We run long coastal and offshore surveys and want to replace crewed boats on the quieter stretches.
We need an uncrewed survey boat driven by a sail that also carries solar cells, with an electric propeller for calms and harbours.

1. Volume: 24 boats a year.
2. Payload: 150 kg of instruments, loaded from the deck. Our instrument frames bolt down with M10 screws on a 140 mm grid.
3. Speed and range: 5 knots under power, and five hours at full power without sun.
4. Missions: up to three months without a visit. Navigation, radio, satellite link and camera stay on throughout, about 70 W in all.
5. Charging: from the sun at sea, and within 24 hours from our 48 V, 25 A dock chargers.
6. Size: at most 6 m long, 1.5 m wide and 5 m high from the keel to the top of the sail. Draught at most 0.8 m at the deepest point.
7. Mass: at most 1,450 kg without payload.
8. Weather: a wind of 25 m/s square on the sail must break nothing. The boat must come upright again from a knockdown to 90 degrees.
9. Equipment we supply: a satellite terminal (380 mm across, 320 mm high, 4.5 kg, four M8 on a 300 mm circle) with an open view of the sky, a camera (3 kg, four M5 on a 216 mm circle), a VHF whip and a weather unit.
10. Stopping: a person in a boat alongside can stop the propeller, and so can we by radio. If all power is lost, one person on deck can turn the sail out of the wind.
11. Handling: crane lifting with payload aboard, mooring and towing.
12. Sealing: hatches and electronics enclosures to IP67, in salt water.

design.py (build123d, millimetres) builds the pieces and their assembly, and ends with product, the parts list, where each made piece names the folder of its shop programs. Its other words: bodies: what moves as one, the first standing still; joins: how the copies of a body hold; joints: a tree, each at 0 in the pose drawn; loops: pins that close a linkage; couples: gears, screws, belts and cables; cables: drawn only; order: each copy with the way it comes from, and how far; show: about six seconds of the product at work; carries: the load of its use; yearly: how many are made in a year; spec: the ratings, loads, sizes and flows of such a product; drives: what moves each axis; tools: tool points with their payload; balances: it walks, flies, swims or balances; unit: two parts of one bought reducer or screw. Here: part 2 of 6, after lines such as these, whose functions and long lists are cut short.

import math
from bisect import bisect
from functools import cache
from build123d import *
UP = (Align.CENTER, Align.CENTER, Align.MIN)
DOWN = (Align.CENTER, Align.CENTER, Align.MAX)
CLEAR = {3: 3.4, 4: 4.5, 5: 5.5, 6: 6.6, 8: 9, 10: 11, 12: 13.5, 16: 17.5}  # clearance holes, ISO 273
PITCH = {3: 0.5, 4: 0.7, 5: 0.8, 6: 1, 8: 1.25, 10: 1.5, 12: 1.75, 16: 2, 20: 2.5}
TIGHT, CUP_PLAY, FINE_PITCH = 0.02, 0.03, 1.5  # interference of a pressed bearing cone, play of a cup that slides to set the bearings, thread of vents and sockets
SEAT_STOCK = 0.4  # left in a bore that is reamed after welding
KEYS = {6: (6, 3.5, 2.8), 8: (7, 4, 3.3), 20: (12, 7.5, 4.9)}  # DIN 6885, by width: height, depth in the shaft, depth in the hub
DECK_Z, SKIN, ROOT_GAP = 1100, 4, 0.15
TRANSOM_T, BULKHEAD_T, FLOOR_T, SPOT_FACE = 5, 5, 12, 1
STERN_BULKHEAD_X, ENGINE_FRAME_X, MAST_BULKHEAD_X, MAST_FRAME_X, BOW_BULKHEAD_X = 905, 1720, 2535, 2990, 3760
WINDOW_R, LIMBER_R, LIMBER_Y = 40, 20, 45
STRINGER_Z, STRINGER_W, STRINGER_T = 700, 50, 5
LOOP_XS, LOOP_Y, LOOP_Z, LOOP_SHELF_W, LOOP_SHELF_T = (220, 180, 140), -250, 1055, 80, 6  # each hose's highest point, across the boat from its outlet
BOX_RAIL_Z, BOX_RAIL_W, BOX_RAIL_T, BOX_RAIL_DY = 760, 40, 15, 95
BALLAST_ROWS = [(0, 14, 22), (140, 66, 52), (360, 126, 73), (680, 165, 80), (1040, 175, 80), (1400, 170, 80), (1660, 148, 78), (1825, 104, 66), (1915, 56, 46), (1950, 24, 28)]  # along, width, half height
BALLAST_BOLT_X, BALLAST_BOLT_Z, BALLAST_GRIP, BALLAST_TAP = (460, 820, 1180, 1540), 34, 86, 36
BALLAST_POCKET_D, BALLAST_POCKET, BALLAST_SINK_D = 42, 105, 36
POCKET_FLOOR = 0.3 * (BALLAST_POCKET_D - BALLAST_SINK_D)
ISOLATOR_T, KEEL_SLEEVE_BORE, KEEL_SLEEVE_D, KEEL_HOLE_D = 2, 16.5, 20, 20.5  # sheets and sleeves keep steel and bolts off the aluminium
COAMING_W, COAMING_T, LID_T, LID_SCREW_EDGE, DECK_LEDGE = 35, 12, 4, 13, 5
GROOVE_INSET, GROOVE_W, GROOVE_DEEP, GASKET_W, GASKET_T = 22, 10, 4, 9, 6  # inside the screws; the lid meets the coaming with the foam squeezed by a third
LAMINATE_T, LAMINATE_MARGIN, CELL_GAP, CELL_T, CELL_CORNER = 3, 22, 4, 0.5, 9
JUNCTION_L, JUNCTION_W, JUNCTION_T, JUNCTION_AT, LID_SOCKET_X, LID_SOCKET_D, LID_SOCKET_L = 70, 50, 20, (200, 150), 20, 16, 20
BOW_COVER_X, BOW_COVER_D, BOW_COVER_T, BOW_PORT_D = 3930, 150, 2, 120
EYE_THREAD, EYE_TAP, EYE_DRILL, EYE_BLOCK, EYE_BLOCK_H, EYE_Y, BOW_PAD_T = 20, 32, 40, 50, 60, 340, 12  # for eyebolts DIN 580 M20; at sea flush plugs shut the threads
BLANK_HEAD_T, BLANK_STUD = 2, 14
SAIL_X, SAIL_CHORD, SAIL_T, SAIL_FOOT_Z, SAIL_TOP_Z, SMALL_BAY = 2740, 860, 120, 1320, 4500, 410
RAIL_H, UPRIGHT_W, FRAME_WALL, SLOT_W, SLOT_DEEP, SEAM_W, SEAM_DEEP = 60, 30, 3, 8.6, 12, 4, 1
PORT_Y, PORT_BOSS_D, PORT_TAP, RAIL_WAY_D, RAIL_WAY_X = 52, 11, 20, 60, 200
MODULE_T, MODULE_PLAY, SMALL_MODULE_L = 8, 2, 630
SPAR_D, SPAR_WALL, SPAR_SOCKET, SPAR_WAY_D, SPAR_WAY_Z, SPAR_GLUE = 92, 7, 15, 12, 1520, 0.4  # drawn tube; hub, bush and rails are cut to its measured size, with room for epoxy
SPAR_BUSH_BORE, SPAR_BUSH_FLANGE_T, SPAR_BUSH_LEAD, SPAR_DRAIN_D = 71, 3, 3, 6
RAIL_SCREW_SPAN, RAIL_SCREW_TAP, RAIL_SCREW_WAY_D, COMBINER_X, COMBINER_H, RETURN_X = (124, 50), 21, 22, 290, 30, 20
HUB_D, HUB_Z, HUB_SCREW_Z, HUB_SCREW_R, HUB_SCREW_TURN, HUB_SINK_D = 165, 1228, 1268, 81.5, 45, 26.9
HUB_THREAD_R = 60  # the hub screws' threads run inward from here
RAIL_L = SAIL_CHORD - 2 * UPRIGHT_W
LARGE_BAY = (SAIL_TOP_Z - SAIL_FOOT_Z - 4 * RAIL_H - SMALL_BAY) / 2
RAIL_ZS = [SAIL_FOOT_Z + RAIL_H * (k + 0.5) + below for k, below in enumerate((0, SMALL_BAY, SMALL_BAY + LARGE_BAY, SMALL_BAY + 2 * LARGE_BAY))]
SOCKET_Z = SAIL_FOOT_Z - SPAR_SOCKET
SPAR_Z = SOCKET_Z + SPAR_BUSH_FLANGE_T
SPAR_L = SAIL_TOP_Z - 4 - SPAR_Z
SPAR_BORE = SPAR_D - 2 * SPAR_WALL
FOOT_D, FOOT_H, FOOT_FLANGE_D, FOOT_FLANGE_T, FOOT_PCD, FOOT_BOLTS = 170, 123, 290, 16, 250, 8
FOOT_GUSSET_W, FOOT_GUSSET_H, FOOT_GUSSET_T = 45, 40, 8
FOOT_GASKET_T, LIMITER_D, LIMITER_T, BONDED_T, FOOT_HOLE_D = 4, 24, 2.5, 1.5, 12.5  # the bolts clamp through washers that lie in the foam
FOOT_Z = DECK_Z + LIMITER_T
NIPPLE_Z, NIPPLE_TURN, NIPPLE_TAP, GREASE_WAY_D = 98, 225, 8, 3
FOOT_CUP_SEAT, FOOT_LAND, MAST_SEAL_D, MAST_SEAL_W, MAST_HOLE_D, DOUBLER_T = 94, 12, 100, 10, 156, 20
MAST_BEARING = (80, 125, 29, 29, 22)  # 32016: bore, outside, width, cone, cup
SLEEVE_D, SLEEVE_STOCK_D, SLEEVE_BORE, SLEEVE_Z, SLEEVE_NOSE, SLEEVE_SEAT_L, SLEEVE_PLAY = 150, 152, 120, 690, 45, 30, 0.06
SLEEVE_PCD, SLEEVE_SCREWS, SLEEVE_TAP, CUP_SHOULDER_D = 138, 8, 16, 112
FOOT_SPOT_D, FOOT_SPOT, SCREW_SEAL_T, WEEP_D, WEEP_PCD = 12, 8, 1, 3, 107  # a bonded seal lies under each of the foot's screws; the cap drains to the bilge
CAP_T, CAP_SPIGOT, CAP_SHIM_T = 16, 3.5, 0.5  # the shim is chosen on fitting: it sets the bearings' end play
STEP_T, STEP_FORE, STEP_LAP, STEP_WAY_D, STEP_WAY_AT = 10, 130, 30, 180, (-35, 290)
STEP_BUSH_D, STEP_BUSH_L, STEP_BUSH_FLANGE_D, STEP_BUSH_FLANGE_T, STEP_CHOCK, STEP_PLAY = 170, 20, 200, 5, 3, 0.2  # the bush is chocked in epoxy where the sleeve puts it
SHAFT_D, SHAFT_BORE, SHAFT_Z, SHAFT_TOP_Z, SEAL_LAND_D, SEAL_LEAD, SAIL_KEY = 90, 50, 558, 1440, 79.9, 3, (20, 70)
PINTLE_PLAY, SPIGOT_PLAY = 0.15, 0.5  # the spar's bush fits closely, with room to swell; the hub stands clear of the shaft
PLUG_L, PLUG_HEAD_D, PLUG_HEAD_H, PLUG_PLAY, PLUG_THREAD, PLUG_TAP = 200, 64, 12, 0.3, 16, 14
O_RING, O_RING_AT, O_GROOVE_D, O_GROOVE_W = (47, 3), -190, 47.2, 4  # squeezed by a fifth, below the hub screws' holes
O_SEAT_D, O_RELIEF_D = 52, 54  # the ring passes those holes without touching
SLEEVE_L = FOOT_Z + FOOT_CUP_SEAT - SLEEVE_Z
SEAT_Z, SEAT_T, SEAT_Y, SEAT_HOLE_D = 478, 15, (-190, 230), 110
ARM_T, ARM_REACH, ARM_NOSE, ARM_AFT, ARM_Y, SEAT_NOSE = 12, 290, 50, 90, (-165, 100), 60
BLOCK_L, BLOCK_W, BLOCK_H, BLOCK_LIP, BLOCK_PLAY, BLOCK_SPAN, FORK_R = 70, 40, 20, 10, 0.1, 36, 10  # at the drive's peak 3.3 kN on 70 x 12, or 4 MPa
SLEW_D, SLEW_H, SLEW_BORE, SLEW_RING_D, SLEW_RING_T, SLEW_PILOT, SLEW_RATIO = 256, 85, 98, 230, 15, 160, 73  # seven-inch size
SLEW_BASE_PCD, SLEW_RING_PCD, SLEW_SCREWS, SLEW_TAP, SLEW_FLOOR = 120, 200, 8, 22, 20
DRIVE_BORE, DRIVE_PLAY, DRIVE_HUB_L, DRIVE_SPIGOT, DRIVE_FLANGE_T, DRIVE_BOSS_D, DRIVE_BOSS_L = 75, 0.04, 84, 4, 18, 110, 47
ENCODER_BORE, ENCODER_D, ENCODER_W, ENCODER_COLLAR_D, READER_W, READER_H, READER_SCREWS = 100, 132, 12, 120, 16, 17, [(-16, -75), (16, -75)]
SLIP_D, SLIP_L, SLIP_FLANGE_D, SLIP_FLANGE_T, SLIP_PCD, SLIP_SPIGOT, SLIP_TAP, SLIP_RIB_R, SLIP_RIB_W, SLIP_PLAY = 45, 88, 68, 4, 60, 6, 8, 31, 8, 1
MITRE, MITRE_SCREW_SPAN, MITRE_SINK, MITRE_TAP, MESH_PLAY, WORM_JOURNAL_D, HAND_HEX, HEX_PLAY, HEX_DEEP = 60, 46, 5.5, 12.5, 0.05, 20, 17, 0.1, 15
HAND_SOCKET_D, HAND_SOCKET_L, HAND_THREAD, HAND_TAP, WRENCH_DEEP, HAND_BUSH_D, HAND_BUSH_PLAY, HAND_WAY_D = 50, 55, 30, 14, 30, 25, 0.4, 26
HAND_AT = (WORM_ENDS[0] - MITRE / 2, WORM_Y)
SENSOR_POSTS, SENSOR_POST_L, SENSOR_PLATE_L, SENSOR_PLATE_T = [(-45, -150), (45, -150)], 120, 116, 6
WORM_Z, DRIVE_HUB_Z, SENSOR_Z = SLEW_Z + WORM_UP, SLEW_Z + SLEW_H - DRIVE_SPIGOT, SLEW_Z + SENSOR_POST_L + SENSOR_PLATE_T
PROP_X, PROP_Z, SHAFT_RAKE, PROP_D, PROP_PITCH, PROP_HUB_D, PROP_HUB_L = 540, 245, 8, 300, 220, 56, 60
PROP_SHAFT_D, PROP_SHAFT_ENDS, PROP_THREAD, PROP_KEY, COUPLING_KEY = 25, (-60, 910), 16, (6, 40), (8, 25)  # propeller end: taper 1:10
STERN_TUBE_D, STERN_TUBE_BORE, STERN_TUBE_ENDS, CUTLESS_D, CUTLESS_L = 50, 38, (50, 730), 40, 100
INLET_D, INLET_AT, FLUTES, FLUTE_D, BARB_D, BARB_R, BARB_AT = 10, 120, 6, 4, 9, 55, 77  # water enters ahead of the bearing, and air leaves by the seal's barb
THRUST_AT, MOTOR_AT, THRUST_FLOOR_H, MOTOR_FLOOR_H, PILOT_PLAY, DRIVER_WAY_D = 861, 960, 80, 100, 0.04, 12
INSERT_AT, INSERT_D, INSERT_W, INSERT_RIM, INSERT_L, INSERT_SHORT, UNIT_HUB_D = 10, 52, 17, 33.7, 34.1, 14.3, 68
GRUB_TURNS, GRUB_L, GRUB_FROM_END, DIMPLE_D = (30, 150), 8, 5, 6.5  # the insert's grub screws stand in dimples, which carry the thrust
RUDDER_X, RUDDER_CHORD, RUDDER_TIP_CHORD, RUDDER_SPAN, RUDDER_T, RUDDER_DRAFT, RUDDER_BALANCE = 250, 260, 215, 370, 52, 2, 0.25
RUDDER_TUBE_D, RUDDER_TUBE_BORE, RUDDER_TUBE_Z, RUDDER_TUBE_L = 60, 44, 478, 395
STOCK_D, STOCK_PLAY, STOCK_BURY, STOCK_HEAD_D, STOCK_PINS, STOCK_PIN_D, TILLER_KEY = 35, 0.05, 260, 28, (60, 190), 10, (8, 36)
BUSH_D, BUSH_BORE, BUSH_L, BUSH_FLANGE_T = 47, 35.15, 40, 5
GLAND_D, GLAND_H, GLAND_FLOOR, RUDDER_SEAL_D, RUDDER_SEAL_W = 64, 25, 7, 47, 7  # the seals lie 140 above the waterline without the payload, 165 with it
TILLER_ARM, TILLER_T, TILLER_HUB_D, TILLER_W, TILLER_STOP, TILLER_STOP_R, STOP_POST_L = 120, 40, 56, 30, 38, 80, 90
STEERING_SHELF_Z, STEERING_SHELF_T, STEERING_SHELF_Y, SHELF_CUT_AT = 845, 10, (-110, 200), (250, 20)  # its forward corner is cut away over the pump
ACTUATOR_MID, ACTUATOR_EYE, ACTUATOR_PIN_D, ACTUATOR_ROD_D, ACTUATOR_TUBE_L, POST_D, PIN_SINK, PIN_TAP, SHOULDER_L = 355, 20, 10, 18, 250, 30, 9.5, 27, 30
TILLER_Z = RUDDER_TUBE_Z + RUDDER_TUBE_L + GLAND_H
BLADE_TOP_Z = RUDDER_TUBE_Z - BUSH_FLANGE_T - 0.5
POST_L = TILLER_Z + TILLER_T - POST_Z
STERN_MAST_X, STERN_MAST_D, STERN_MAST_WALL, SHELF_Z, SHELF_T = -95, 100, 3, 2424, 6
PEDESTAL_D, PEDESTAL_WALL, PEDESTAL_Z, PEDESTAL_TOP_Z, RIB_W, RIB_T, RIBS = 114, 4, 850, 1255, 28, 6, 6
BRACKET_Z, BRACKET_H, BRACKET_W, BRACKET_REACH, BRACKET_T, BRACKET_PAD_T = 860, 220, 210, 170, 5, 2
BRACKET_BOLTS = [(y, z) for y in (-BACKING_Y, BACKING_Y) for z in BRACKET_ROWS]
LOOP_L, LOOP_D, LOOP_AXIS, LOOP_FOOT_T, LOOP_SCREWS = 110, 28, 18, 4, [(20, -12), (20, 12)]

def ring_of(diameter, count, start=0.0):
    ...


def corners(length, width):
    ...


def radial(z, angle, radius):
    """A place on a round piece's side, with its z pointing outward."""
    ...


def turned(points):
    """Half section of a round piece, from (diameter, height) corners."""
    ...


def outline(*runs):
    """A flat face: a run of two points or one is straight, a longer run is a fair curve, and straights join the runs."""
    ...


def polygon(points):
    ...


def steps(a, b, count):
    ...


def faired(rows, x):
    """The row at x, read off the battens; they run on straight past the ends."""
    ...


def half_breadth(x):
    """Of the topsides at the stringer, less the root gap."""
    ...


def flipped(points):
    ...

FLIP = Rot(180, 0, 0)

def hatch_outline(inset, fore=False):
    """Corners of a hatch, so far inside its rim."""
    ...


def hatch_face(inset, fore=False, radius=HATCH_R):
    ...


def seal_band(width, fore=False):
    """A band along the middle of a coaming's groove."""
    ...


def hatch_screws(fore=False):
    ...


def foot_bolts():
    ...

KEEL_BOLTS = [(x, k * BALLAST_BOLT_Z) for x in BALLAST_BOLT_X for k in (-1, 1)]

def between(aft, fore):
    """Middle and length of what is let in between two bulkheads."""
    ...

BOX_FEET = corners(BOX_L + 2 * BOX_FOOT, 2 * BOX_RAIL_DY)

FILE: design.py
LOOP_SHELF_HOLES = [(x + dx, dy) for x in LOOP_XS for dx, dy in LOOP_SCREWS]


def make_loop_shelf():
    """Welded to the transom; the three anti-siphon valves stand on it, under the aft hatch."""
    with BuildPart() as shelf:
        Box(LOOP_XS[0] + 32, LOOP_SHELF_W, LOOP_SHELF_T, align=(Align.MIN, Align.CENTER, Align.MIN))
        fillet(shelf.edges().filter_by(Axis.Z).group_by(Axis.X)[-1], 10)
        with Locations(*LOOP_SHELF_HOLES):
            Hole(4 / 2)
    return shelf.part


BULKHEAD_FACE = MAST_BULKHEAD_X + BULKHEAD_T + ROOT_GAP - SAIL_X  # from the sail's axis


ARM_END, BLOCK_BOLTS = ARM_REACH + BLOCK_L / 2, [(k * BLOCK_SPAN / 2, 0) for k in (-1, 1)]


def make_drive_seat():
    """Beyond the mast frame only a nose runs on, for the torque block."""
    sill = MAST_FRAME_X + 3 * BULKHEAD_T - SAIL_X
    face = polygon([(BULKHEAD_FACE, SEAT_Y[0]), (sill, SEAT_Y[0]), (sill, -SEAT_NOSE), (ARM_END, -SEAT_NOSE), (ARM_END, SEAT_NOSE), (sill, SEAT_Y[1]), (BULKHEAD_FACE, SEAT_Y[1])])
    with BuildPart() as seat:
        extrude(face, amount=SEAT_T)
        Hole(SEAT_HOLE_D / 2)
        with Locations((ARM_REACH, 0)), Locations(*BLOCK_BOLTS):
            Hole(CLEAR[12] / 2)
    return seat.part


def make_mast_step():
    """Lies across both stringers, and takes the side load at the cartridge's lower end."""
    side = [(x, half_breadth(SAIL_X + x) - STRINGER_W + STEP_LAP) for x in (BULKHEAD_FACE, STEP_FORE)]
    face = polygon(side + [(x, -y) for x, y in reversed(side)])
    with BuildPart() as step:
        extrude(face, amount=STEP_T)
        Hole(STEP_BUSH_D / 2 + STEP_CHOCK)
        with Locations(*[(STEP_WAY_AT[0], k * STEP_WAY_AT[1]) for k in (-1, 1)]):
            Hole(STEP_WAY_D / 2)
        with Locations(HAND_AT):
            Hole(HAND_WAY_D / 2)
    return step.part


STOP_ANGLE = TILLER_STOP + math.degrees(math.asin((TILLER_W + POST_D) / 2 / TILLER_STOP_R))
STOP_POSTS = [(k * TILLER_STOP_R * math.sin(math.radians(STOP_ANGLE)), TILLER_STOP_R * math.cos(math.radians(STOP_ANGLE))) for k in (-1, 1)]


def make_steering_shelf():
    middle, length = between(-BULKHEAD_T, STERN_BULKHEAD_X)
    with BuildPart() as shelf:
        with Locations((middle - RUDDER_X, sum(STEERING_SHELF_Y) / 2)):
            Box(length, STEERING_SHELF_Y[1] - STEERING_SHELF_Y[0], STEERING_SHELF_T, align=UP)
        with BuildSketch(), Locations(SHELF_CUT_AT):
            RectangleRounded(length, length, WINDOW_R, align=(Align.MIN, Align.MAX))
        extrude(amount=STEERING_SHELF_T, mode=Mode.SUBTRACT)
        Hole(RUDDER_TUBE_D / 2 + ROOT_GAP)
        with Locations(*STOP_POSTS, (ACTUATOR_MID, TILLER_ARM)):
            Hole(POST_D / 2 + ROOT_GAP)
    return shelf.part


BOX_RAIL_L, BOX_RAIL_HOLES = between(STERN_BULKHEAD_X, ENGINE_FRAME_X)[1], [(x, 0) for x, _ in BOX_FEET[::2]]


def make_box_rail():
    with BuildPart() as rail:
        Box(BOX_RAIL_L, BOX_RAIL_W, BOX_RAIL_T)
        with Locations(*BOX_RAIL_HOLES):
            Hole(6 / 2)
    return rail.part


def ballast_section(x):
    width, half = faired(BALLAST_ROWS, x)
    side = [(half * math.cos(a) * (1 + 0.22 * math.sin(a) ** 2) - 0.04 * width * math.sin(a) * math.cos(a), width * math.sin(a) * (1 + 0.22 * math.cos(a) ** 2)) for a in steps(0, math.pi, 12)]
    return Plane.YZ.offset(x) * outline(side)


@cache
def ballast_body():
    """Lies along x with its flat face on z = 0 and its belly toward +z."""
    return Solid.make_loft([ballast_section(x).outer_wire() for x in steps(0, 1700, 17) + steps(1700, BALLAST_ROWS[-1][0], 6)[1:]])


def tapped_hole(size, thread, drilled):
    """A blind tapped hole from z = 0 down, with the drill's point."""
    core = round(size - PITCH[size], 1)
    return Solid.revolve(turned([(0, 0), (size, 0), (size, -thread), (core, -thread), (core, -drilled), (0, -drilled - 0.3 * core)]), 360, Axis.Z)


def make_ballast_sheet():
    """Lies between a ballast half and the fin, and stands out past the casting's edge."""
    side = [(x, faired(BALLAST_ROWS, x)[1] + 1) for x in steps(-2, BALLAST_ROWS[-1][0] + 2, 40)]
    face = outline(side, [(x, -z) for x, z in reversed(side)])
    with BuildPart() as sheet:
        extrude(face, amount=ISOLATOR_T)
        with Locations(*KEEL_BOLTS):
            Hole(KEEL_HOLE_D / 2)
    return sheet.part


def make_ballast_half():
    """Each half is bolted through the fin into the other. Its flat face is bedded in filled epoxy, which takes up the casting's unevenness; the bed isn't drawn"""
    casting, hole = ballast_body(), tapped_hole(16, BALLAST_TAP, BALLAST_TAP + 8)
    pocket = revolved([(0, -BALLAST_GRIP), (CLEAR[16], -BALLAST_GRIP), (CLEAR[16], (CLEAR[16] - BALLAST_SINK_D) / 2), (BALLAST_SINK_D, 0), (BALLAST_POCKET_D, POCKET_FLOOR), (BALLAST_POCKET_D, BALLAST_POCKET), (0, BALLAST_POCKET)])
    with BuildPart() as half:
        add(casting)
        with Locations(*[(x, BALLAST_BOLT_Z, BALLAST_GRIP) for x in BALLAST_BOLT_X]):
            add(pocket, mode=Mode.SUBTRACT)
        with Locations(*[Pos(x, -BALLAST_BOLT_Z) * FLIP for x in BALLAST_BOLT_X]):
            add(hole, mode=Mode.SUBTRACT)
    return half.part


# ================================================================ Hatches
def coaming(fore):
    rim, opening, groove = hatch_face(0, fore), hatch_face(COAMING_W, fore), Pos(0, 0, COAMING_T - GROOVE_DEEP) * seal_band(GROOVE_W, fore)
    with BuildPart() as frame:
        extrude(rim, amount=COAMING_T)
        extrude(opening, amount=COAMING_T, mode=Mode.SUBTRACT)
        extrude(groove, amount=GROOVE_DEEP, mode=Mode.SUBTRACT)
        with Locations(*hatch_screws(fore)):
            Hole(6 / 2)
    return frame.part


def gasket(fore):
    """Drawn at its free thickness."""
    band = seal_band(GASKET_W, fore)
    with BuildPart() as seal:
        extrude(band, amount=GASKET_T)
    return seal.part


def lid(fore):
    """The module that is bedded on it shuts the opening for its junction box."""
    rim = hatch_face(0, fore)
    with BuildPart() as plate:
        extrude(rim, amount=LID_T)
        with BuildSketch(), Locations(JUNCTION_AT):
            RectangleRounded(JUNCTION_L + 6, JUNCTION_W + 6, 5)
        extrude(amount=LID_T, mode=Mode.SUBTRACT)
        with Locations(*hatch_screws(fore)):
            Hole(CLEAR[6] / 2)
    return plate.part


def make_hatch_coaming():
    return coaming(fore=False)


def make_hatch_gasket():
    return gasket(fore=False)


def make_hatch_lid():
    return lid(fore=False)


def make_fore_coaming():
    return coaming(fore=True)


def make_fore_gasket():
    return gasket(fore=True)


def make_fore_lid():
    return lid(fore=True)


BOW_BOSS_Z = BOW_COVER_T - EYE_BLOCK_H + 6
BOW_COVER = [(0, BOW_BOSS_Z), (EYE_BLOCK, BOW_BOSS_Z), (BOW_PORT_D - 0.4, -BOW_PAD_T), (BOW_PORT_D - 0.4, 0), (BOW_COVER_D, 0), (BOW_COVER_D, BOW_COVER_T - 1), (BOW_COVER_D - 2, BOW_COVER_T), (0, BOW_COVER_T)]


def revolved(points):
    section = turned(points)
    with BuildPart() as piece:
        revolve(section, Axis.Z)
    return piece.part


def make_bow_cover():
    """Welded in last."""
    section, hole = turned(BOW_COVER), tapped_hole(EYE_THREAD, EYE_TAP, EYE_DRILL)
    with BuildPart() as cover:
        revolve(section, Axis.Z)
        add(Pos(0, 0, BOW_COVER_T) * hole, mode=Mode.SUBTRACT)
    return cover.part


def solar_module(rim, field, thickness, columns, rows, junction, junction_t, plugs=False):
    """A laminate with its cells on top and its junction box underneath; rim and field are corners, field those of the cells."""
    def spot(u, v):
        (x0, y0), (x1, y1) = field[0], field[1]
        return Vector(x0 + (x1 - x0) * u, (y0 + (y1 - y0) * u) * (1 - 2 * v))

    cells = []
    for i in range(columns):
        for j in range(rows):
            points = []
            for du, dv, su, sv in ((0, 0, 1, 1), (1, 0, -1, 1), (1, 1, -1, -1), (0, 1, 1, -1)):
                p = spot((i + du) / columns, (j + dv) / rows) + Vector(su, sv) * CELL_GAP / 2
                points += [p + Vector(0, sv * CELL_CORNER), p + Vector(su * CELL_CORNER, 0)][::su * sv]
            cells.append(Pos(0, 0, thickness - CELL_T) * polygon(points))
    back = polygon(rim)
    with BuildPart() as module:
        extrude(back, amount=thickness - CELL_T)
        extrude(cells, amount=CELL_T)
        with Locations(junction):
            Box(JUNCTION_L, JUNCTION_W, junction_t, align=DOWN)
            if plugs:
                with GridLocations(2 * LID_SOCKET_X, 0, 2, 1):
                    Cylinder(LID_SOCKET_D / 2, junction_t + LID_SOCKET_L, align=DOWN)
    return module.part


def oblong(length, width):
    return [(i * length / 2, j * width / 2) for i, j in ((-1, -1), (1, -1), (1, 1), (-1, 1))]


def make_deck_module():
    return solar_module(hatch_outline(LAMINATE_MARGIN), hatch_outline(LAMINATE_MARGIN + 2), LAMINATE_T, 5, 5, JUNCTION_AT, JUNCTION_T, plugs=True)


def make_fore_module():
    return solar_module(hatch_outline(LAMINATE_MARGIN, True), hatch_outline(LAMINATE_MARGIN + 2, True), LAMINATE_T, 4, 4, JUNCTION_AT, JUNCTION_T, plugs=True)


# ================================================================ Sail
IN_SLOT = 2 * (SLOT_DEEP - MODULE_PLAY)
SLOT_Y, RAIL_HOLE_D = SAIL_T / 2 - FRAME_WALL - SLOT_W, SPAR_D + SPAR_GLUE
RAIL_WEB, RAIL_SCREWS = RAIL_H / 2 - SLOT_DEEP, corners(*RAIL_SCREW_SPAN)


def make_sail_module():
    return solar_module(oblong(RAIL_L + IN_SLOT, LARGE_BAY + IN_SLOT), oblong(RAIL_L - 4, LARGE_BAY - 4), MODULE_T, 5, 9, (RAIL_WAY_X, 0), JUNCTION_T)


def make_small_module():
    return solar_module(oblong(SMALL_MODULE_L, SMALL_BAY - 2), oblong(SMALL_MODULE_L - 4, SMALL_BAY - 6), LAMINATE_T, 4, 3, (RAIL_WAY_X, 0), JUNCTION_T + MODULE_T)


def make_infill_board():
    with BuildPart() as board:
        Box(RAIL_L + IN_SLOT, SMALL_BAY + IN_SLOT, MODULE_T, align=UP)
        with BuildSketch(), Locations((RAIL_WAY_X, 0)):
            RectangleRounded(JUNCTION_L + 6, JUNCTION_W + 6, 5)
        extrude(amount=MODULE_T, mode=Mode.SUBTRACT)
    return board.part


def rail_section():
    """Extrusion, across the sail and up: a box with a slot for a module at each corner, two screw ports and a seam line on each face."""
    with BuildSketch() as section:
        Rectangle(SAIL_T, RAIL_H)
        Rectangle(SAIL_T - 2 * FRAME_WALL, 2 * (RAIL_WEB - FRAME_WALL), mode=Mode.SUBTRACT)
        with GridLocations(0, 2 * RAIL_WEB + SLOT_DEEP, 1, 2):
            Rectangle(2 * SLOT_Y - 4, SLOT_DEEP, mode=Mode.SUBTRACT)
            with GridLocations(2 * SLOT_Y + SLOT_W, 0, 2, 1):
                Rectangle(SLOT_W, SLOT_DEEP, mode=Mode.SUBTRACT)
        with GridLocations(2 * PORT_Y + 2, 0, 2, 1):
            Rectangle(PORT_BOSS_D + 2, PORT_BOSS_D)
        with GridLocations(2 * PORT_Y, 0, 2, 1):
            Circle((6 - PITCH[6]) / 2, mode=Mode.SUBTRACT)
        with GridLocations(SAIL_T, 0, 2, 1):
            Rectangle(2 * SEAM_DEEP, SEAM_W, mode=Mode.SUBTRACT)
    return section.sketch


def make_sail_rail():
    """Bonded on the spar, so that no weld weakens it. The lowest rail is screwed to the hub; in the others those holes drain."""
    section = Plane.YZ * rail_section()
    with BuildPart() as rail:
        extrude(section, amount=RAIL_L / 2, both=True)
        Hole(RAIL_HOLE_D / 2)
        with Locations((RAIL_WAY_X, 0)):
            Hole(RAIL_WAY_D / 2)
        with Locations(*RAIL_SCREWS):
            Hole(CLEAR[10] / 2)
            Cylinder(RAIL_SCREW_WAY_D / 2, RAIL_H, align=UP, mode=Mode.SUBTRACT)
        with Locations(*[Pos(i * (RAIL_L - PORT_TAP) / 2, j * PORT_Y) * Rot(0, 90, 0) for i in (-1, 1) for j in (-1, 1)]):
            Cylinder(6 / 2, PORT_TAP, mode=Mode.SUBTRACT)
    return rail.part


def upright_section():
    """Extrusion, outward from the rails' ends and across the sail. Each corner screw stands between two webs, which carry its head."""
    hollow = UPRIGHT_W - SLOT_DEEP - 2 * FRAME_WALL
    with BuildSketch() as section:
        with Locations((UPRIGHT_W / 2, 0)):
            Rectangle(UPRIGHT_W, SAIL_T)
        fillet(section.vertices().group_by(Axis.X)[-1], FRAME_WALL)
        with Locations(((UPRIGHT_W + SLOT_DEEP) / 2, 0)):
            Rectangle(hollow, 2 * (SLOT_Y - FRAME_WALL), mode=Mode.SUBTRACT)
            with GridLocations(0, 2 * SLOT_Y + SLOT_W, 1, 2):
                Rectangle(hollow, SLOT_W, mode=Mode.SUBTRACT)
        with Locations((SLOT_DEEP / 2, 0)):
            Rectangle(SLOT_DEEP, 2 * SLOT_Y - 4, mode=Mode.SUBTRACT)
            with GridLocations(0, 2 * SLOT_Y + SLOT_W, 1, 2):
                Rectangle(SLOT_DEEP, SLOT_W, mode=Mode.SUBTRACT)
        with Locations((UPRIGHT_W, 0)):
            Rectangle(2 * SEAM_DEEP, 2 * SEAM_W, mode=Mode.SUBTRACT)
    return section.sketch


CORNER_SCREWS = [(k * PORT_Y, z - SAIL_FOOT_Z) for z in RAIL_ZS for k in (-1, 1)]


def make_sail_upright():
    section = upright_section()
    with BuildPart() as upright:
        extrude(section, amount=SAIL_TOP_Z - SAIL_FOOT_Z)
        with Locations(*[Pos(UPRIGHT_W / 2, y, z) * Rot(0, 90, 0) for y, z in CORNER_SCREWS]):
            Cylinder(CLEAR[6] / 2, UPRIGHT_W, mode=Mode.SUBTRACT)
    return upright.part


def tube(outside, wall, length):
    with BuildPart() as piece:
        Cylinder(outside / 2, length, align=UP)
        Hole(outside / 2 - wall)
    return piece.part


def side_hole(piece, diameter, z, reach):
    """The piece with a hole through its +x wall."""
    with BuildPart() as drilled:
        add(piece)
        with Locations(Pos(0, 0, z) * Rot(0, 90, 0)):
            Cylinder(diameter / 2, reach, align=UP, mode=Mode.SUBTRACT)
    return drilled.part


SPAR_DRAIN_Z = SHAFT_TOP_Z + SPAR_DRAIN_D / 2


def make_spar():
    """With a way for the sail's lead, and a drain just above the bush."""
    spar = side_hole(tube(SPAR_D, SPAR_WALL, SPAR_L), SPAR_WAY_D, SPAR_WAY_Z - SPAR_Z, SPAR_D)
    return side_hole(spar, SPAR_DRAIN_D, SPAR_DRAIN_Z - SPAR_Z, SPAR_D)


SPAR_BUSH_D, SPAR_BUSH_L = SPAR_BORE - SPAR_GLUE, SHAFT_TOP_Z - SOCKET_Z
SPAR_BUSH_OUTSIDE = [(SPAR_D, 0), (SPAR_D, SPAR_BUSH_FLANGE_T), (SPAR_BUSH_D, SPAR_BUSH_FLANGE_T), (SPAR_BUSH_D, SPAR_BUSH_L - 1), (SPAR_BUSH_D - 2, SPAR_BUSH_L)]
SPAR_BUSH_INSIDE = [(SPAR_BUSH_BORE + 2 * SPAR_BUSH_LEAD, 0), (SPAR_BUSH_BORE, SPAR_BUSH_LEAD), (SPAR_BUSH_BORE, SPAR_BUSH_L)]

def make_spar_bush():
    """Its bore carries the sail's moment and its cone the weight. Bush, spar and hub are bonded together on a mandrel of the shaft's sizes."""
    return revolved(SPAR_BUSH_OUTSIDE + SPAR_BUSH_INSIDE[::-1])


HUB_L = SAIL_FOOT_Z - HUB_Z
HUB_OUTSIDE = [(HUB_D - 4, 0), (HUB_D, 2), (HUB_D, HUB_L - 2), (HUB_D - 4, HUB_L)]
HUB_INSIDE = [(SPAR_BORE + 0.6, 0), (SPAR_BORE, 0.5), (SPAR_BORE, HUB_L - SPAR_SOCKET), (RAIL_HOLE_D, HUB_L - SPAR_SOCKET), (RAIL_HOLE_D, HUB_L - 1), (RAIL_HOLE_D + 2, HUB_L)]
HUB_SCREWS, HUB_KEY_Z = [radial(0, HUB_SCREW_TURN + 90 * k, HUB_SCREW_R) for k in range(4)], (HUB_Z + SOCKET_Z) / 2


def make_mast_hub():
    """The key turns the sail. The screws are tight in the hub alone: their tips stand free in the shaft's holes, and only keep the sail down."""
    section, hole = turned(HUB_OUTSIDE + HUB_INSIDE[::-1]), tapped_hole(10, RAIL_SCREW_TAP, RAIL_SCREW_TAP + 5)
    with BuildPart() as hub:
        revolve(section, Axis.Z)
        with Locations(*[Pos(0, 0, HUB_SCREW_Z - HUB_Z) * place * Pos(0, 0, 2) for place in HUB_SCREWS]):
            CounterSinkHole(CLEAR[12] / 2, HUB_SINK_D / 2 + 2, HUB_SCREW_R + 2 - HUB_THREAD_R, 90)
            Hole(12 / 2, HUB_SCREW_R - SHAFT_BORE / 2)
            with Locations((0, 0, HUB_THREAD_R - HUB_SCREW_R - 2)):
                Cone(0, CLEAR[12] / 2, 0.3 * CLEAR[12], align=DOWN, mode=Mode.SUBTRACT)  # the drill's point
        add(keyway(SPAR_BORE, SAIL_KEY[0], HUB_L), mode=Mode.SUBTRACT)
        with Locations((0, 0, HUB_L)), Locations(*RAIL_SCREWS):
            add(hole, mode=Mode.SUBTRACT)
    return hub.part


# ================================================================ Deck foot
FOOT_SEAL_Z, FOOT_RELIEF_D, SEAL_BACK_D = FOOT_H - 2 * MAST_SEAL_W, SLEEVE_STOCK_D + 1, MAST_BEARING[0] + 4
FOOT_OUTSIDE = [(FOOT_D - 2, 0), (FOOT_D, 1), (FOOT_D, FOOT_H - 2), (FOOT_D - 4, FOOT_H)]
FOOT_INSIDE = [(FOOT_RELIEF_D + 2, 0), (FOOT_RELIEF_D, 1), (FOOT_RELIEF_D, FOOT_CUP_SEAT - FOOT_LAND - 2), (SLEEVE_D + SLEEVE_PLAY, FOOT_CUP_SEAT - FOOT_LAND), (SLEEVE_D + SLEEVE_PLAY, FOOT_CUP_SEAT),
               (CUP_SHOULDER_D, FOOT_CUP_SEAT), (CUP_SHOULDER_D, FOOT_SEAL_Z - 3), (SEAL_BACK_D, FOOT_SEAL_Z - 3), (SEAL_BACK_D, FOOT_SEAL_Z), (MAST_SEAL_D, FOOT_SEAL_Z), (MAST_SEAL_D, FOOT_H - 1), (MAST_SEAL_D + 0.8, FOOT_H)]
NIPPLE, GREASE_WAY_L = radial(NIPPLE_Z, NIPPLE_TURN, FOOT_D / 2), (FOOT_D - CUP_SHOULDER_D) / 2 + 2
SINK = 2.24  # a countersunk head's diameter over its thread's, ISO 10642


def sleeve_screws():
    return ring_of(SLEEVE_PCD, SLEEVE_SCREWS, 180 / SLEEVE_SCREWS)


def make_deck_foot():
    """The cartridge's upper cap. Its bore is relieved behind the welds; grease from the nipple passes the upper bearing and falls on the lower."""
    section, port = turned(FOOT_OUTSIDE + FOOT_INSIDE[::-1]), tapped_hole(6, NIPPLE_TAP, NIPPLE_TAP + 3)
    with BuildPart() as foot:
        revolve(section, Axis.Z)
        with Locations((0, 0, FOOT_H)), Locations(*sleeve_screws()):
            CounterBoreHole(CLEAR[6] / 2, FOOT_SPOT_D / 2, FOOT_SPOT, FOOT_H - FOOT_CUP_SEAT)
        with Locations(NIPPLE):
            add(port, mode=Mode.SUBTRACT)
            Cylinder(GREASE_WAY_D / 2, GREASE_WAY_L, align=DOWN, mode=Mode.SUBTRACT)
    return foot.part


def flange(outside, bore, thickness, holes, hole_d):
    with BuildPart() as ring:
        Cylinder(outside / 2, thickness, align=UP)
        Hole(bore / 2)
        with Locations(*holes):
            Hole(hole_d / 2)
    return ring.part


def make_foot_flange():
    return flange(FOOT_FLANGE_D, FOOT_D + 2 * ROOT_GAP, FOOT_FLANGE_T, foot_bolts(), FOOT_HOLE_D)


def make_foot_gasket():
    """Drawn at its free thickness."""
    return flange(FOOT_FLANGE_D, MAST_HOLE_D, FOOT_GASKET_T, foot_bolts(), LIMITER_D + 1)


def gusset(length, height, thickness):
    face = polygon([(0, 0), (length, 0), (length, 8), (8, height), (0, height)])
    with BuildPart() as plate:
        extrude(face, amount=thickness)
    return plate.part


def make_foot_gusset():
    return gusset(FOOT_GUSSET_W, FOOT_GUSSET_H, FOOT_GUSSET_T)


def make_deck_doubler():
    """Welded under the deck, and tapped through the deck's holes."""
    return flange(FOOT_FLANGE_D, MAST_HOLE_D + 4, DOUBLER_T, foot_bolts(), 12)


# ================================================================ Mast cartridge and sail drive
def keyway(bore, width, length):
    """Through a hub, on its +x side."""
    return Solid.make_box(bore / 2 + KEYS[width][2], width, length, Plane((0, -width / 2, 0)))


def key_seat(diameter, key, z):
    """In a shaft, on its +x side."""
    with BuildPart() as seat:
        with BuildSketch(Plane.YZ.offset(diameter / 2 - KEYS[key[0]][1])), Locations((0, z)):
            SlotOverall(key[1], key[0], rotation=90)
        extrude(amount=2 * key[0])
    return seat.part


def key_place(diameter, key, z):
    return Plane.YZ.offset(diameter / 2 - KEYS[key[0]][1]).location * Pos(0, z) * Rot(0, 0, 90)


def eased(bore, length, by=1.0):
    """A bore with a lead-in at each end."""
    return [(bore + 2 * by, 0), (bore, by), (bore, length - by), (bore + 2 * by, length)]


CUP_SEAT_D, SLEEVE_NECK = MAST_BEARING[1] + CUP_PLAY, SLEEVE_L - FOOT_LAND - 6
SLEEVE_OUTSIDE = [(SLEEVE_D - 2, 0), (SLEEVE_D, 1), (SLEEVE_D, SLEEVE_NOSE), (SLEEVE_STOCK_D, SLEEVE_NOSE + 1), (SLEEVE_STOCK_D, SLEEVE_NECK - 1), (SLEEVE_D, SLEEVE_NECK), (SLEEVE_D, SLEEVE_L - 1), (SLEEVE_D - 2, SLEEVE_L)]
SLEEVE_INSIDE = [(CUP_SEAT_D + 1, 0), (CUP_SEAT_D, 0.5), (CUP_SEAT_D, SLEEVE_SEAT_L), (SLEEVE_BORE, SLEEVE_SEAT_L), (SLEEVE_BORE, SLEEVE_L - SLEEVE_SEAT_L), (CUP_SEAT_D, SLEEVE_L - SLEEVE_SEAT_L),
                 (CUP_SEAT_D, SLEEVE_L - 0.5), (CUP_SEAT_D + 1, SLEEVE_L)]


def make_shaft_sleeve():
    """One unwelded tube holds both cups, so they stay in line whatever the hull does."""
    section, hole = turned(SLEEVE_OUTSIDE + SLEEVE_INSIDE[::-1]), tapped_hole(6, SLEEVE_TAP, SLEEVE_TAP + 4)
    with BuildPart() as sleeve:
        revolve(section, Axis.Z)
        with Locations(FLIP, Pos(0, 0, SLEEVE_L)), Locations(*sleeve_screws()):
            add(hole, mode=Mode.SUBTRACT)
    return sleeve.part


CAP_D, CAP_SPIGOT_D, CAP_SEAL_SEAT = SLEEVE_D - 0.5, CUP_SEAT_D - SLEEVE_PLAY, MAST_SEAL_W + 2 - CAP_T
CAP_OUTSIDE = [(CAP_D - 1, -CAP_T), (CAP_D, 0.5 - CAP_T), (CAP_D, 0), (CAP_SPIGOT_D, 0), (CAP_SPIGOT_D, CAP_SPIGOT - 0.5), (CAP_SPIGOT_D - 1, CAP_SPIGOT)]
CAP_INSIDE = [(MAST_SEAL_D + 0.8, -CAP_T), (MAST_SEAL_D, 1 - CAP_T), (MAST_SEAL_D, CAP_SEAL_SEAT), (SEAL_BACK_D, CAP_SEAL_SEAT), (SEAL_BACK_D, 0), (CUP_SHOULDER_D, 0), (CUP_SHOULDER_D, CAP_SPIGOT)]


def make_bearing_cap():
    """Carries the lower cup, and with it the sail's weight; its seal keeps the grease in, and two weep holes let out any water."""
    section = turned(CAP_OUTSIDE + CAP_INSIDE[::-1])
    with BuildPart() as cap:
        revolve(section, Axis.Z)
        with Locations(*sleeve_screws()):
            Hole(CLEAR[6] / 2)
        with Locations(*ring_of(WEEP_PCD, 2)):
            Hole(WEEP_D / 2)
    return cap.part


def make_cap_shim():
    return flange(CAP_D, CUP_SEAT_D + 0.5, CAP_SHIM_T, sleeve_screws(), CLEAR[6])


STEP_BUSH_OUTSIDE = [(STEP_BUSH_D - 2, -STEP_BUSH_L), (STEP_BUSH_D, 1 - STEP_BUSH_L), (STEP_BUSH_D, 0), (STEP_BUSH_FLANGE_D, 0), (STEP_BUSH_FLANGE_D, STEP_BUSH_FLANGE_T)]
STEP_BUSH_INSIDE = [(SLEEVE_D + STEP_PLAY, -STEP_BUSH_L), (SLEEVE_D + STEP_PLAY, 0), (SLEEVE_D + 2 * STEP_BUSH_FLANGE_T, STEP_BUSH_FLANGE_T)]


def make_step_bush():
    return revolved(STEP_BUSH_OUTSIDE + STEP_BUSH_INSIDE[::-1])


def slew_screws(circle):
    return ring_of(circle, SLEW_SCREWS, 180 / SLEW_SCREWS)


def arm_outline():
    """The notch in its hole keeps the slip ring's stator from turning."""
    face = polygon([(-ARM_AFT, ARM_Y[0]), (ARM_AFT, ARM_Y[0]), (ARM_END, -ARM_NOSE), (ARM_END, ARM_NOSE), (ARM_AFT / 2, ARM_Y[1]), (-ARM_AFT, ARM_Y[1])])
    with BuildSketch() as arm:
        add(face.fillet_2d(20, face.vertices()))
        Circle(SLIP_D / 2 + SLIP_PLAY, mode=Mode.SUBTRACT)
        Rectangle(SLIP_RIB_R + SLIP_PLAY, SLIP_RIB_W + SLIP_PLAY, align=(Align.MIN, Align.CENTER), mode=Mode.SUBTRACT)
    return arm.sketch


def fork_outline():
    """Open toward the nose, so that the drive finds its own place on the shaft."""
    with BuildSketch() as fork, Locations((ARM_REACH, 0)):
        RectangleRounded(BLOCK_L + 2 * FORK_R + 4, BLOCK_W + BLOCK_PLAY, FORK_R)
    return fork.sketch


def make_torque_arm():
    face, fork = arm_outline(), fork_outline()
    with BuildPart() as arm:
        extrude(face, amount=ARM_T)
        extrude(fork, amount=ARM_T, mode=Mode.SUBTRACT)
        with Locations(*SENSOR_POSTS):
            Hole(6 / 2)
        with Locations(FLIP), Locations(*slew_screws(SLEW_BASE_PCD)):
            CounterSinkHole(CLEAR[10] / 2, SINK * 10 / 2, ARM_T, 90)
    return arm.part


BLOCK_TONGUE = ARM_T + 2 * BLOCK_PLAY


def make_torque_block():
    """Its tongue is clamped flat on the seat and lies greased in the fork; its lips keep the arm down."""
    with BuildPart() as block:
        Box(BLOCK_L, BLOCK_W, BLOCK_TONGUE, align=UP)
        with Locations((0, 0, BLOCK_TONGUE)):
            Box(BLOCK_L, BLOCK_W + 2 * BLOCK_LIP, BLOCK_H - BLOCK_TONGUE, align=UP)
        with Locations(*BLOCK_BOLTS):
            Hole(CLEAR[12] / 2)
    return block.part


HAND_SHAFT_Z, HAND_BUSH_L = WORM_Z + MITRE / 2 - HEX_DEEP, HAND_SOCKET_L - WRENCH_DEEP
HAND_SHAFT_L = DECK_Z - BLANK_STUD - 1 - HAND_SHAFT_Z
HAND_SOCKET_INSIDE = [(HAND_BUSH_D, -HAND_SOCKET_L), (HAND_BUSH_D, -WRENCH_DEEP - 1), (HAND_THREAD - FINE_PITCH, 1 - WRENCH_DEEP), (HAND_THREAD - FINE_PITCH, -HAND_TAP), (HAND_THREAD, -HAND_TAP), (HAND_THREAD, 0)]
HAND_BUSH_OUTSIDE = [(HAND_BUSH_D - HAND_BUSH_PLAY - 1, 0), (HAND_BUSH_D - HAND_BUSH_PLAY, 0.5), (HAND_BUSH_D - HAND_BUSH_PLAY, HAND_BUSH_L)]


def make_hand_shaft():
    """Hexagon bar; the deck's plug keeps it down in the mitre gearbox."""
    return hexagon(HAND_HEX, HAND_SHAFT_L)


def make_hand_bush():
    section, bore = turned([(0, 0), *HAND_BUSH_OUTSIDE, (0, HAND_BUSH_L)]), hexagon(HAND_HEX + HAND_BUSH_PLAY, HAND_BUSH_L)
    with BuildPart() as bush:
        revolve(section, Axis.Z)
        add(bore, mode=Mode.SUBTRACT)
    return bush.part


def make_hand_socket():
    """Welded all round under the deck. It guides the hand shaft's head, and its plug shuts the hull, so no seal turns."""
    return revolved([(HAND_SOCKET_D, 0), (HAND_SOCKET_D, -HAND_SOCKET_L), *HAND_SOCKET_INSIDE])


DRIVE_FLANGE_TOP, DRIVE_PILOT_D, ENCODER_SEAT_D = DRIVE_SPIGOT + DRIVE_FLANGE_T, SLEW_PILOT - PILOT_PLAY, ENCODER_BORE - DRIVE_PLAY
DRIVE_HUB_OUTSIDE = [(SLEW_PILOT - 2, 0), (DRIVE_PILOT_D, 1), (DRIVE_PILOT_D, DRIVE_SPIGOT), (SLEW_RING_D, DRIVE_SPIGOT), (SLEW_RING_D, DRIVE_FLANGE_TOP), (DRIVE_BOSS_D, DRIVE_FLANGE_TOP), (DRIVE_BOSS_D, DRIVE_BOSS_L),
                     (ENCODER_SEAT_D, DRIVE_BOSS_L), (ENCODER_SEAT_D, DRIVE_HUB_L - 1), (ENCODER_BORE - 2, DRIVE_HUB_L)]
DRIVE_HUB_INSIDE = eased(DRIVE_BORE, DRIVE_HUB_L, 2)


def make_drive_hub():
    """Bolted on the slewing ring. The shaft and its key slide in from above, and nothing holds them there."""
    section = turned(DRIVE_HUB_OUTSIDE + DRIVE_HUB_INSIDE[::-1])
    with BuildPart() as hub:
        revolve(section, Axis.Z)
        add(keyway(DRIVE_BORE, SAIL_KEY[0], DRIVE_HUB_L), mode=Mode.SUBTRACT)
        with Locations((0, 0, DRIVE_FLANGE_TOP)), Locations(*slew_screws(SLEW_RING_PCD)):
            CounterSinkHole(CLEAR[10] / 2, SINK * 10 / 2, DRIVE_FLANGE_T, 90)
    return hub.part


def make_sensor_plate():
    edge = -ENCODER_D / 2 - 2
    with BuildPart() as plate:
        with BuildSketch(), Locations((0, (edge + ARM_Y[0]) / 2)):
            RectangleRounded(SENSOR_PLATE_L, edge - ARM_Y[0], 8)
        extrude(amount=SENSOR_PLATE_T)
        for spots, size in ((SENSOR_POSTS, CLEAR[6]), (READER_SCREWS, 4)):
            with Locations(*spots):
                Hole(size / 2)
    return plate.part


LOWER_CUP_Z, UPPER_CUP_Z = SLEEVE_Z + CAP_SPIGOT - CAP_SHIM_T, FOOT_Z + FOOT_CUP_SEAT
LOWER_CONE_Z, UPPER_CONE_Z, DRIVE_KEY_Z, DRIVE_SEAT_Z = LOWER_CUP_Z + MAST_BEARING[2], UPPER_CUP_Z - MAST_BEARING[2], DRIVE_HUB_Z + DRIVE_HUB_L / 2, DRIVE_HUB_Z + DRIVE_HUB_L + 5
SPIGOT_D, PINTLE_D, DRIVE_SEAT_D, CONE_SEAT_D = SPAR_BORE - SPIGOT_PLAY, SPAR_BUSH_BORE - PINTLE_PLAY, DRIVE_BORE - DRIVE_PLAY, MAST_BEARING[0] + TIGHT
BUSH_SEAT = [(d, SOCKET_Z + SPAR_BUSH_LEAD - (d - SPAR_BUSH_BORE) / 2) for d in (SPIGOT_D, PINTLE_D)]  # the cone that the sail stands on
SHAFT_OUTSIDE = [(DRIVE_BORE - 6, SHAFT_Z), (DRIVE_SEAT_D, DRIVE_HUB_Z), (DRIVE_SEAT_D, DRIVE_SEAT_Z), (SEAL_LAND_D - 2, DRIVE_SEAT_Z), (SEAL_LAND_D, DRIVE_SEAT_Z + 4), (SEAL_LAND_D, LOWER_CUP_Z),
                 (CONE_SEAT_D, LOWER_CUP_Z), (CONE_SEAT_D, LOWER_CONE_Z), (SHAFT_D, LOWER_CONE_Z), (SHAFT_D, UPPER_CONE_Z), (CONE_SEAT_D, UPPER_CONE_Z), (CONE_SEAT_D, UPPER_CUP_Z),
                 (SEAL_LAND_D, UPPER_CUP_Z), (SEAL_LAND_D, HUB_Z - SEAL_LEAD), (SPIGOT_D, HUB_Z), *BUSH_SEAT, (PINTLE_D, SHAFT_TOP_Z - 6), (PINTLE_D - 4, SHAFT_TOP_Z)]
O_RING_Z = SHAFT_TOP_Z + O_RING_AT
SHAFT_INSIDE = [(SHAFT_BORE, SHAFT_Z), (SHAFT_BORE, SHAFT_TOP_Z - PLUG_L - 2), (O_SEAT_D, SHAFT_TOP_Z - PLUG_L - 2), (O_SEAT_D, O_RING_Z + 6), (O_RELIEF_D, O_RING_Z + 10), (O_RELIEF_D, SHAFT_TOP_Z - 2), (O_RELIEF_D + 2, SHAFT_TOP_Z)]


SLIP_SCREWS = ring_of(SLIP_PCD, 3, 60)


def make_sail_shaft():
    """Drawn at its height above the keel."""
    section, seats = turned(SHAFT_OUTSIDE + SHAFT_INSIDE[::-1]), [key_seat(DRIVE_BORE, SAIL_KEY, DRIVE_KEY_Z), key_seat(SPAR_BORE, SAIL_KEY, HUB_KEY_Z)]
    hole = tapped_hole(4, SLIP_TAP, SLIP_TAP + 3)
    with BuildPart() as shaft:
        revolve(section, Axis.Z)
        add(seats, mode=Mode.SUBTRACT)
        with Locations(Pos(0, 0, SHAFT_Z) * FLIP), Locations(*SLIP_SCREWS):
            add(hole, mode=Mode.SUBTRACT)
        with Locations(*[radial(HUB_SCREW_Z, HUB_SCREW_TURN + turn, 0) for turn in (0, 90)]):
            Cylinder(CLEAR[12] / 2, SHAFT_D, mode=Mode.SUBTRACT)
    return shaft.part


PLUG_D, PLUG_BORE = O_SEAT_D - PLUG_PLAY, PLUG_THREAD - FINE_PITCH
PLUG_OUTSIDE = [(PLUG_D - 2, -PLUG_L), (PLUG_D, 1 - PLUG_L), (PLUG_D, 0), (PLUG_HEAD_D, 0), (PLUG_HEAD_D, PLUG_HEAD_H - 1), (PLUG_HEAD_D - 2, PLUG_HEAD_H)]
PLUG_INSIDE = [(PLUG_BORE + 2, -PLUG_L), (PLUG_BORE, math.sqrt(3) - PLUG_L), (PLUG_BORE, PLUG_HEAD_H - PLUG_TAP), (PLUG_THREAD, PLUG_HEAD_H - PLUG_TAP), (PLUG_THREAD, PLUG_HEAD_H)]


def make_shaft_plug():
    """Keeps the rain in the spar out of the hull, and carries the sail's connector."""
    section, groove = turned(PLUG_OUTSIDE + PLUG_INSIDE[::-1]), ring(O_GROOVE_D, O_SEAT_D, O_GROOVE_W)
    with BuildPart() as plug:
        revolve(section, Axis.Z)
        add(Pos(0, 0, O_RING_AT - O_GROOVE_W / 2) * groove, mode=Mode.SUBTRACT)
    return plug.part


# ================================================================ Propulsion and steering
STERN_TUBE_L = STERN_TUBE_ENDS[1] - STERN_TUBE_ENDS[0]


def reamed_seat(diameter, bore, depth, lead, stock):
    """From z = 0, with its lead-in and the drill's cone; before it is reamed it is smaller by stock."""
    drilled = diameter - SEAT_STOCK
    return [(diameter + 2 * lead, 0), (diameter - stock, lead + stock / 2), (diameter - stock, depth), (drilled, depth), (bore, depth + 0.3 * (drilled - bore))]


def stern_tube_inside(stock=0.0):
    return reamed_seat(CUTLESS_D, STERN_TUBE_BORE, CUTLESS_L, 1, stock) + [(STERN_TUBE_BORE, STERN_TUBE_L)]


def make_stern_tube():
    """The bearing's seat is finished after welding."""
    section = turned([(STERN_TUBE_D, 0), (STERN_TUBE_D, STERN_TUBE_L)] + stern_tube_inside()[::-1])
    with BuildPart() as stern_tube:
        revolve(section, Axis.Z)
        with Locations(radial(INLET_AT, 0, 0)):
            Hole(INLET_D / 2)
    return stern_tube.part


TAPER_D = PROP_SHAFT_D - PROP_HUB_L / 10
PROP_SHAFT_OUTSIDE = [(PROP_THREAD - 3, PROP_SHAFT_ENDS[0]), (PROP_THREAD, PROP_SHAFT_ENDS[0] + 1.5), (PROP_THREAD, 2 - PROP_HUB_L / 2), (TAPER_D + 0.2, 2 - PROP_HUB_L / 2),
                      (PROP_SHAFT_D, PROP_HUB_L / 2), (PROP_SHAFT_D, PROP_SHAFT_ENDS[1] - 2), (PROP_SHAFT_D - 2, PROP_SHAFT_ENDS[1])]
PROP_KEY_D, COUPLING_KEY_AT = (PROP_SHAFT_D + TAPER_D) / 2, PROP_SHAFT_ENDS[1] - 15
INSERT_FACE_AT = THRUST_AT - INSERT_AT + INSERT_SHORT
GRUBS = [radial(INSERT_FACE_AT - INSERT_L + GRUB_FROM_END, turn, INSERT_RIM / 2) for turn in GRUB_TURNS]


def make_propeller_shaft():
    section = turned([(0, PROP_SHAFT_ENDS[0]), *PROP_SHAFT_OUTSIDE, (0, PROP_SHAFT_ENDS[1])])
    seats = [key_seat(PROP_KEY_D, PROP_KEY, 0), key_seat(PROP_SHAFT_D, COUPLING_KEY, COUPLING_KEY_AT)]
    dimple = revolved([(0, -GRUB_L), (DIMPLE_D, 0.3 * DIMPLE_D - GRUB_L), (DIMPLE_D, 0), (0, 0)])
    with BuildPart() as shaft:
        revolve(section, Axis.Z)
        add(seats, mode=Mode.SUBTRACT)
        with Locations(*GRUBS):
            add(dimple, mode=Mode.SUBTRACT)
    return shaft.part


RUDDER_SEAT_L = BUSH_L + 1


def rudder_tube_inside(stock=0.0):
    seat = reamed_seat(BUSH_D, RUDDER_TUBE_BORE, RUDDER_SEAT_L, 0.5, stock)
    return seat + [(d, RUDDER_TUBE_L - z) for d, z in reversed(seat)]


def make_rudder_tube():
    """Its seats are finished after welding."""
    return revolved([(RUDDER_TUBE_D, 0), (RUDDER_TUBE_D, RUDDER_TUBE_L)] + rudder_tube_inside()[::-1])


BUSH_OUTSIDE = [(BUSH_D - 1.1, -BUSH_L), (BUSH_D - 0.1, 1 - BUSH_L), (BUSH_D - 0.1, 0), (RUDDER_TUBE_D - 2, 0), (RUDDER_TUBE_D - 2, BUSH_FLANGE_T)]
BUSH_INSIDE = [(d, z - BUSH_L) for d, z in eased(BUSH_BORE, BUSH_L + BUSH_FLANGE_T, 0.5)]
GLAND_OUTSIDE = [*BUSH_OUTSIDE[:3], (GLAND_D, 0), (GLAND_D, GLAND_H)]
GLAND_INSIDE = [*BUSH_INSIDE[:2], (BUSH_BORE, GLAND_FLOOR), (RUDDER_SEAL_D, GLAND_FLOOR), (RUDDER_SEAL_D, GLAND_H - 1), (RUDDER_SEAL_D + 0.8, GLAND_H)]


def make_rudder_bush():
    return revolved(BUSH_OUTSIDE + BUSH_INSIDE[::-1])


def make_rudder_gland():
    """The upper bush. Its two seals, with grease between them, are changed from above once the tiller is off; the tiller rides on its rim."""
    return revolved(GLAND_OUTSIDE + GLAND_INSIDE[::-1])


STOCK_SHOULDER = TILLER_Z - BLADE_TOP_Z
STOCK_TOP, STOCK_TAP = STOCK_SHOULDER + TILLER_T - 0.5, 22
STOCK_OUTSIDE = [(STOCK_D - 2, -STOCK_BURY), (STOCK_D - STOCK_PLAY, 1 - STOCK_BURY), (STOCK_D - STOCK_PLAY, STOCK_SHOULDER - 3), (STOCK_D - 2, STOCK_SHOULDER),
                 (STOCK_HEAD_D - 0.02, STOCK_SHOULDER), (STOCK_HEAD_D - 0.02, STOCK_TOP - 0.5), (STOCK_HEAD_D - 1, STOCK_TOP)]


def make_rudder_stock():
    """Drawn from the blade's top."""
    section = turned([(0, -STOCK_BURY), *STOCK_OUTSIDE, (0, STOCK_TOP)])
    seat, hole = key_seat(STOCK_HEAD_D, TILLER_KEY, STOCK_SHOULDER + TILLER_T / 2), tapped_hole(10, STOCK_TAP, STOCK_TAP + 5)
    with BuildPart() as stock:
        revolve(section, Axis.Z)
        add([seat, Pos(0, 0, STOCK_TOP) * hole], mode=Mode.SUBTRACT)
        with Locations(*[Pos(0, 0, -z) * Rot(0, 90, 0) for z in STOCK_PINS]):
            Cylinder(STOCK_PIN_D / 2, STOCK_D, mode=Mode.SUBTRACT)
    return stock.part


def foil(chord, z):
    """A four-digit section round the stock, nose toward +x, with a blunt tail."""
    thick = lambda u: 5 * RUDDER_T * (0.2969 * math.sqrt(u) - 0.126 * u - 0.3516 * u * u + 0.2843 * u ** 3 - 0.095 * u ** 4)
    side = [((RUDDER_BALANCE - u) * chord, thick(u)) for u in (v * v for v in steps(1, 0, 10))]
    return Pos(0, 0, z) * outline(side + [(x, -y) for x, y in side[-2::-1]])


def blade_body():
    """Parted on its centre plane, from which root and tip have draft."""
    sections, drop = [foil(RUDDER_CHORD, 0), foil(RUDDER_TIP_CHORD, -RUDDER_SPAN)], RUDDER_T * math.tan(math.radians(RUDDER_DRAFT))
    side = [(RUDDER_T, -drop), (RUDDER_T, drop - RUDDER_SPAN)]
    drafted = Plane.YZ * polygon([(0, 0), *side, (0, -RUDDER_SPAN), *flipped(side)])
    with BuildPart() as body:
        loft(sections)
        extrude(drafted, amount=RUDDER_CHORD, both=True, mode=Mode.INTERSECT)
    return body.part


def make_rudder_blade():
    """A solid foil, bonded on its stock; the two pins are pressed through holes that are drilled in both together."""
    body, socket = blade_body(), revolved([(0, 0), (STOCK_D, 0), (STOCK_D, -STOCK_BURY - 1), (0, -STOCK_BURY - 1 - 0.3 * STOCK_D)])
    with BuildPart() as blade:
        add(body)
        add(socket, mode=Mode.SUBTRACT)
        with Locations(*[Pos(0, 0, -z) * Rot(90, 0, 0) for z in STOCK_PINS]):
            Cylinder(STOCK_PIN_D / 2, 2 * RUDDER_T, mode=Mode.SUBTRACT)
    return blade.part


def tiller_outline():
    with BuildSketch() as face:
        Circle(TILLER_HUB_D / 2)
        with Locations((TILLER_ARM / 2, 0)):
            SlotCenterToCenter(TILLER_ARM, TILLER_W)
        fillet([v for v in face.vertices() if abs(abs(v.Y) - TILLER_W / 2) < 0.01 and v.X < TILLER_ARM / 2], 12)
    return face.sketch


def pin_seat():
    """The shoulder of an actuator pin stands in a bore, so that its thread isn't bent."""
    hole = tapped_hole(8, PIN_TAP, PIN_TAP + 4)
    with BuildPart() as seat:
        add(hole)
        Cylinder(ACTUATOR_PIN_D / 2, PIN_SINK, align=DOWN)
    return seat.part


def make_tiller():
    face, bore, seat = tiller_outline(), turned([(0, 0), *eased(STOCK_HEAD_D, TILLER_T, 0.5), (0, TILLER_T)]), pin_seat()
    with BuildPart() as tiller:
        extrude(face, amount=TILLER_T)
        revolve(bore, Axis.Z, mode=Mode.SUBTRACT)
        add(keyway(STOCK_HEAD_D, TILLER_KEY[0], TILLER_T), mode=Mode.SUBTRACT)
        add(Pos(TILLER_ARM, 0, TILLER_T) * seat, mode=Mode.SUBTRACT)
    return tiller.part


POST_OUTSIDE = [(POST_D, 0), (POST_D, POST_L - 1), (POST_D - 2, POST_L)]


def make_actuator_post():
    section, seat = turned([(0, 0), *POST_OUTSIDE, (0, POST_L)]), pin_seat()
    with BuildPart() as post:
        revolve(section, Axis.Z)
        add(Pos(0, 0, POST_L) * seat, mode=Mode.SUBTRACT)
    return post.part


def make_stop_post():
    with BuildPart() as post:
        Cylinder(POST_D / 2, STOP_POST_L, align=UP)
    return post.part


# ================================================================ Stern mast
BRACKET_AXIS, BRACKET_BEND_R, BRACKET_HOLE_D = -STERN_MAST_X - TRANSOM_T - BRACKET_PAD_T, 1.5 * BRACKET_T, PEDESTAL_D + 2 * ROOT_GAP


def make_pedestal_bracket():
    """A channel: its web lies on z = 0, its flanges stand along y = +-height / 2."""
    with BuildPart() as bracket:
        with BuildSketch(Plane.YZ) as section:
            with Locations((0, BRACKET_REACH / 2)):
                Rectangle(BRACKET_H, BRACKET_REACH)
            fillet(section.vertices().group_by(Axis.Y)[0], BRACKET_BEND_R + BRACKET_T)
            with Locations((0, BRACKET_REACH + BRACKET_T)):
                RectangleRounded(BRACKET_H - 2 * BRACKET_T, 2 * BRACKET_REACH, BRACKET_BEND_R, mode=Mode.SUBTRACT)
        extrude(amount=BRACKET_W / 2, both=True)
        with Locations(Pos(0, 0, BRACKET_AXIS) * Rot(90, 0, 0)):
            Cylinder(BRACKET_HOLE_D / 2, BRACKET_H, mode=Mode.SUBTRACT)
        with Locations(*BRACKET_BOLTS):
            Hole(CLEAR[10] / 2)
    return bracket.part


def make_bracket_pad():
    """Keeps the stainless bracket off the aluminium."""
    with BuildPart() as pad:
        with BuildSketch():
            RectangleRounded(BRACKET_W, BRACKET_H - 2 * (BRACKET_BEND_R + BRACKET_T), 5)
        extrude(amount=BRACKET_PAD_T)
        with Locations(*BRACKET_BOLTS):
            Hole(CLEAR[10] / 2)
    return pad.part


BACKING_Z, BACKING_L = (DECK_Z - SKIN + STEERING_SHELF_Z) / 2, DECK_Z - SKIN - STEERING_SHELF_Z - 2 * ROOT_GAP
